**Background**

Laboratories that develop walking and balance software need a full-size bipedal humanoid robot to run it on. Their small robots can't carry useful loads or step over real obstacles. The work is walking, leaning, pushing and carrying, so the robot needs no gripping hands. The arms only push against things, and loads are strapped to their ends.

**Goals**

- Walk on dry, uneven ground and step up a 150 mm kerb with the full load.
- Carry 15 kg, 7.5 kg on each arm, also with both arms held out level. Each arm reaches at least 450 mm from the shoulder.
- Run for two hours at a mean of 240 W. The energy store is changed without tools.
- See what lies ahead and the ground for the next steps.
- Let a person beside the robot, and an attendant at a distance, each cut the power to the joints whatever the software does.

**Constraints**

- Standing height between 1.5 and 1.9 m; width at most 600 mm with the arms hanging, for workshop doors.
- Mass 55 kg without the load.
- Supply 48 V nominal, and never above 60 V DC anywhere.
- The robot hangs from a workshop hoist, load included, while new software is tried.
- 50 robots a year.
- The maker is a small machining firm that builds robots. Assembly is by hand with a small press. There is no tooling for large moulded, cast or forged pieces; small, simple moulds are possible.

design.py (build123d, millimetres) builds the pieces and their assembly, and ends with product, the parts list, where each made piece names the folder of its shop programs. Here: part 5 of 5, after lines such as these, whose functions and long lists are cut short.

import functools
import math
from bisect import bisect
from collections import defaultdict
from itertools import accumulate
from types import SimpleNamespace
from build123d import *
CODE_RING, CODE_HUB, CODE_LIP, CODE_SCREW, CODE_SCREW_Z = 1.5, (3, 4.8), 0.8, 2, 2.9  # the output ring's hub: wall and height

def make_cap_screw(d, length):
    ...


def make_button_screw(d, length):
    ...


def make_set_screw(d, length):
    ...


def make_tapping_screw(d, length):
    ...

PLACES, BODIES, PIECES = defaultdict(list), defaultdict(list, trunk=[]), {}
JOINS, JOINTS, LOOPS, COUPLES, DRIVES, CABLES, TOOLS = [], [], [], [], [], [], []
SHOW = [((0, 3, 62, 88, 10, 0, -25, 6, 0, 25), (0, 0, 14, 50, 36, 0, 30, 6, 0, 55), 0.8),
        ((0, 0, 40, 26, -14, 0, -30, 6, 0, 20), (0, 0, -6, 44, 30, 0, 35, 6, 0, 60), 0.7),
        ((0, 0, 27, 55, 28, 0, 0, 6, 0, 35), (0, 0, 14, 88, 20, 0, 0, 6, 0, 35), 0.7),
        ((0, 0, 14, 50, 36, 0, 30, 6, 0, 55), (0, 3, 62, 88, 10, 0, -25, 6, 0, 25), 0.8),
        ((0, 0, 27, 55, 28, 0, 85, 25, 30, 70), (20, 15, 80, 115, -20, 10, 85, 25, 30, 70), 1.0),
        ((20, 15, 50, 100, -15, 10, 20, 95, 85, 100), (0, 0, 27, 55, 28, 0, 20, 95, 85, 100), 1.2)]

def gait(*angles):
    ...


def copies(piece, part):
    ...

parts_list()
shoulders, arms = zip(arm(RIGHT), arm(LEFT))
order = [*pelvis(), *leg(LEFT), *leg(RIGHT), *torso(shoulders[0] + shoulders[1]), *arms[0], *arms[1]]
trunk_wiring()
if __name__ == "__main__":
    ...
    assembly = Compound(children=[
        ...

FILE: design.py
        *copies("Cap screw M5x10", make_cap_screw(5, 10)),  # Cap screw M5x10
        *copies("Cap screw M3x20", make_cap_screw(3, 20)),  # Cap screw M3x20
        *copies("Cap screw M4x14", make_cap_screw(4, 14)),  # Cap screw M4x14
        *copies("Button screw M3x12", make_button_screw(3, 12)),  # Button screw M3x12
        *copies("Button screw M6x10", make_button_screw(6, 10)),  # Button screw M6x10
        *copies("Set screw", make_set_screw(CODE_SCREW, CODE_HUB[0])),  # Set screw
        *copies("Button screw M4x16", make_button_screw(4, 16)),  # Button screw M4x16
        *copies("Button screw M3x6", make_button_screw(3, 6)),  # Button screw M3x6
        *copies("Button screw M3x8", make_button_screw(3, 8)),  # Button screw M3x8
        *copies("Tapping screw 2.9x9.5", make_tapping_screw(2.9, 9.5)),  # Tapping screw 2.9x9.5
        *copies("Tapping screw 2.9x22", make_tapping_screw(2.9, 22)),  # Tapping screw 2.9x22
        *copies("Tapping screw 2.9x16", make_tapping_screw(2.9, 16)),  # Tapping screw 2.9x16
    ])

    product = {
        "name": "Full-size walking humanoid robot",
        "yearly": 50,
        "pieces": PIECES,
        "bodies": dict(BODIES),
        "joins": JOINS,
        "joints": JOINTS,
        "loops": LOOPS,
        "couples": COUPLES,
        "drives": DRIVES,
        "tools": TOOLS,
        "balances": True,
        # Drive rail: pack, 48 V (54.6 full), 5 A mean, 80 A peak > 80 A fuse > contactor > second contactor > power board > a fuse for each limb, on leads of 10 mm2.
        # Behind both contactors a braking chopper holds the rail under 58 V when the pack is full or cut off; the drivers' bridges and regulators bear 100 V.
        # The chopper has a 15 A fuse of its own, on leads of 2.5 mm2: it passes 500 J, and blows in seconds on the 27 A of a shorted transistor.
        # Precharge: 3 A fuse > precharge relay > 8.2 ohm > the first contactor's load side. Nothing else bridges the first contactor, and nothing at all the second.
        # Each limb has a chain of leads from driver board to driver board, each with two ETFE power cores, a CAN pair and a plug at both ends:
        #   leg, 2.5 mm2, 30 A fuse, 45 A for a second: hip yaw > hip roll > hip pitch > knee;
        #   shank, 1 mm2, 15 A fuse on the knee's driver: knee > upper ankle drive > lower ankle drive;
        #   arm, 1 mm2, 15 A fuse: shoulder pitch > shoulder roll > arm yaw > elbow.
        # Each bus has 120 ohm on the power board and in the end plug of its last drive.
        # A motor's peak torque takes up to 2.8 times its rated phase current, for a second. The drivers keep each limb's supply current within its fuse,
        # so that peak torque and top speed don't come together.
        # Each motor's three leads are soldered to the driver board behind it, which also carries both encoder chips. There are no brakes.
        # When the rail falls below 30 V, each driver shorts its motor through its lower transistors, held on by the charge left in the rail.
        # The thigh fan takes 5 V, 0.15 A from two pads of the knee's driver.
        # Computer rail: 5 A fuse > converter, 12 V 8 A > both computers; the computer feeds torso fans, speakers, eye ring and head camera,
        # the GPU computer feeds pelvis camera and inertial unit (5 V, 0.6 A at most each).
        # Stop: 12 V > radio stop > stop button > the chopper's thermal switch > the coils of both contactors and precharge relay > an output of the computer for each.
        # Any of the three switches opens them all and leaves the drive rail dead, whatever the computer does. The button's second contact tells the computer, which stays on.
        # After a reset it waits until the drivers are silent, then checks for a weld: they must stay silent with only the second contactor closed, and with only the relay closed.
        # Then it closes the second contactor and the relay, and the first contactor once the drivers report 85% of the pack's voltage; after a second it opens the relay in any case.
        "cables": CABLES,
        "order": order,
        "show": [{"move": gait(*phase), "seconds": seconds} for *phase, seconds in SHOW] + [{"move": {d["joint"]: 0 for d in DRIVES}, "seconds": 1.2}],
        "spec": {"grams": 55000, "volts": 48, "watts": 240, "run_hours": 2},
    }
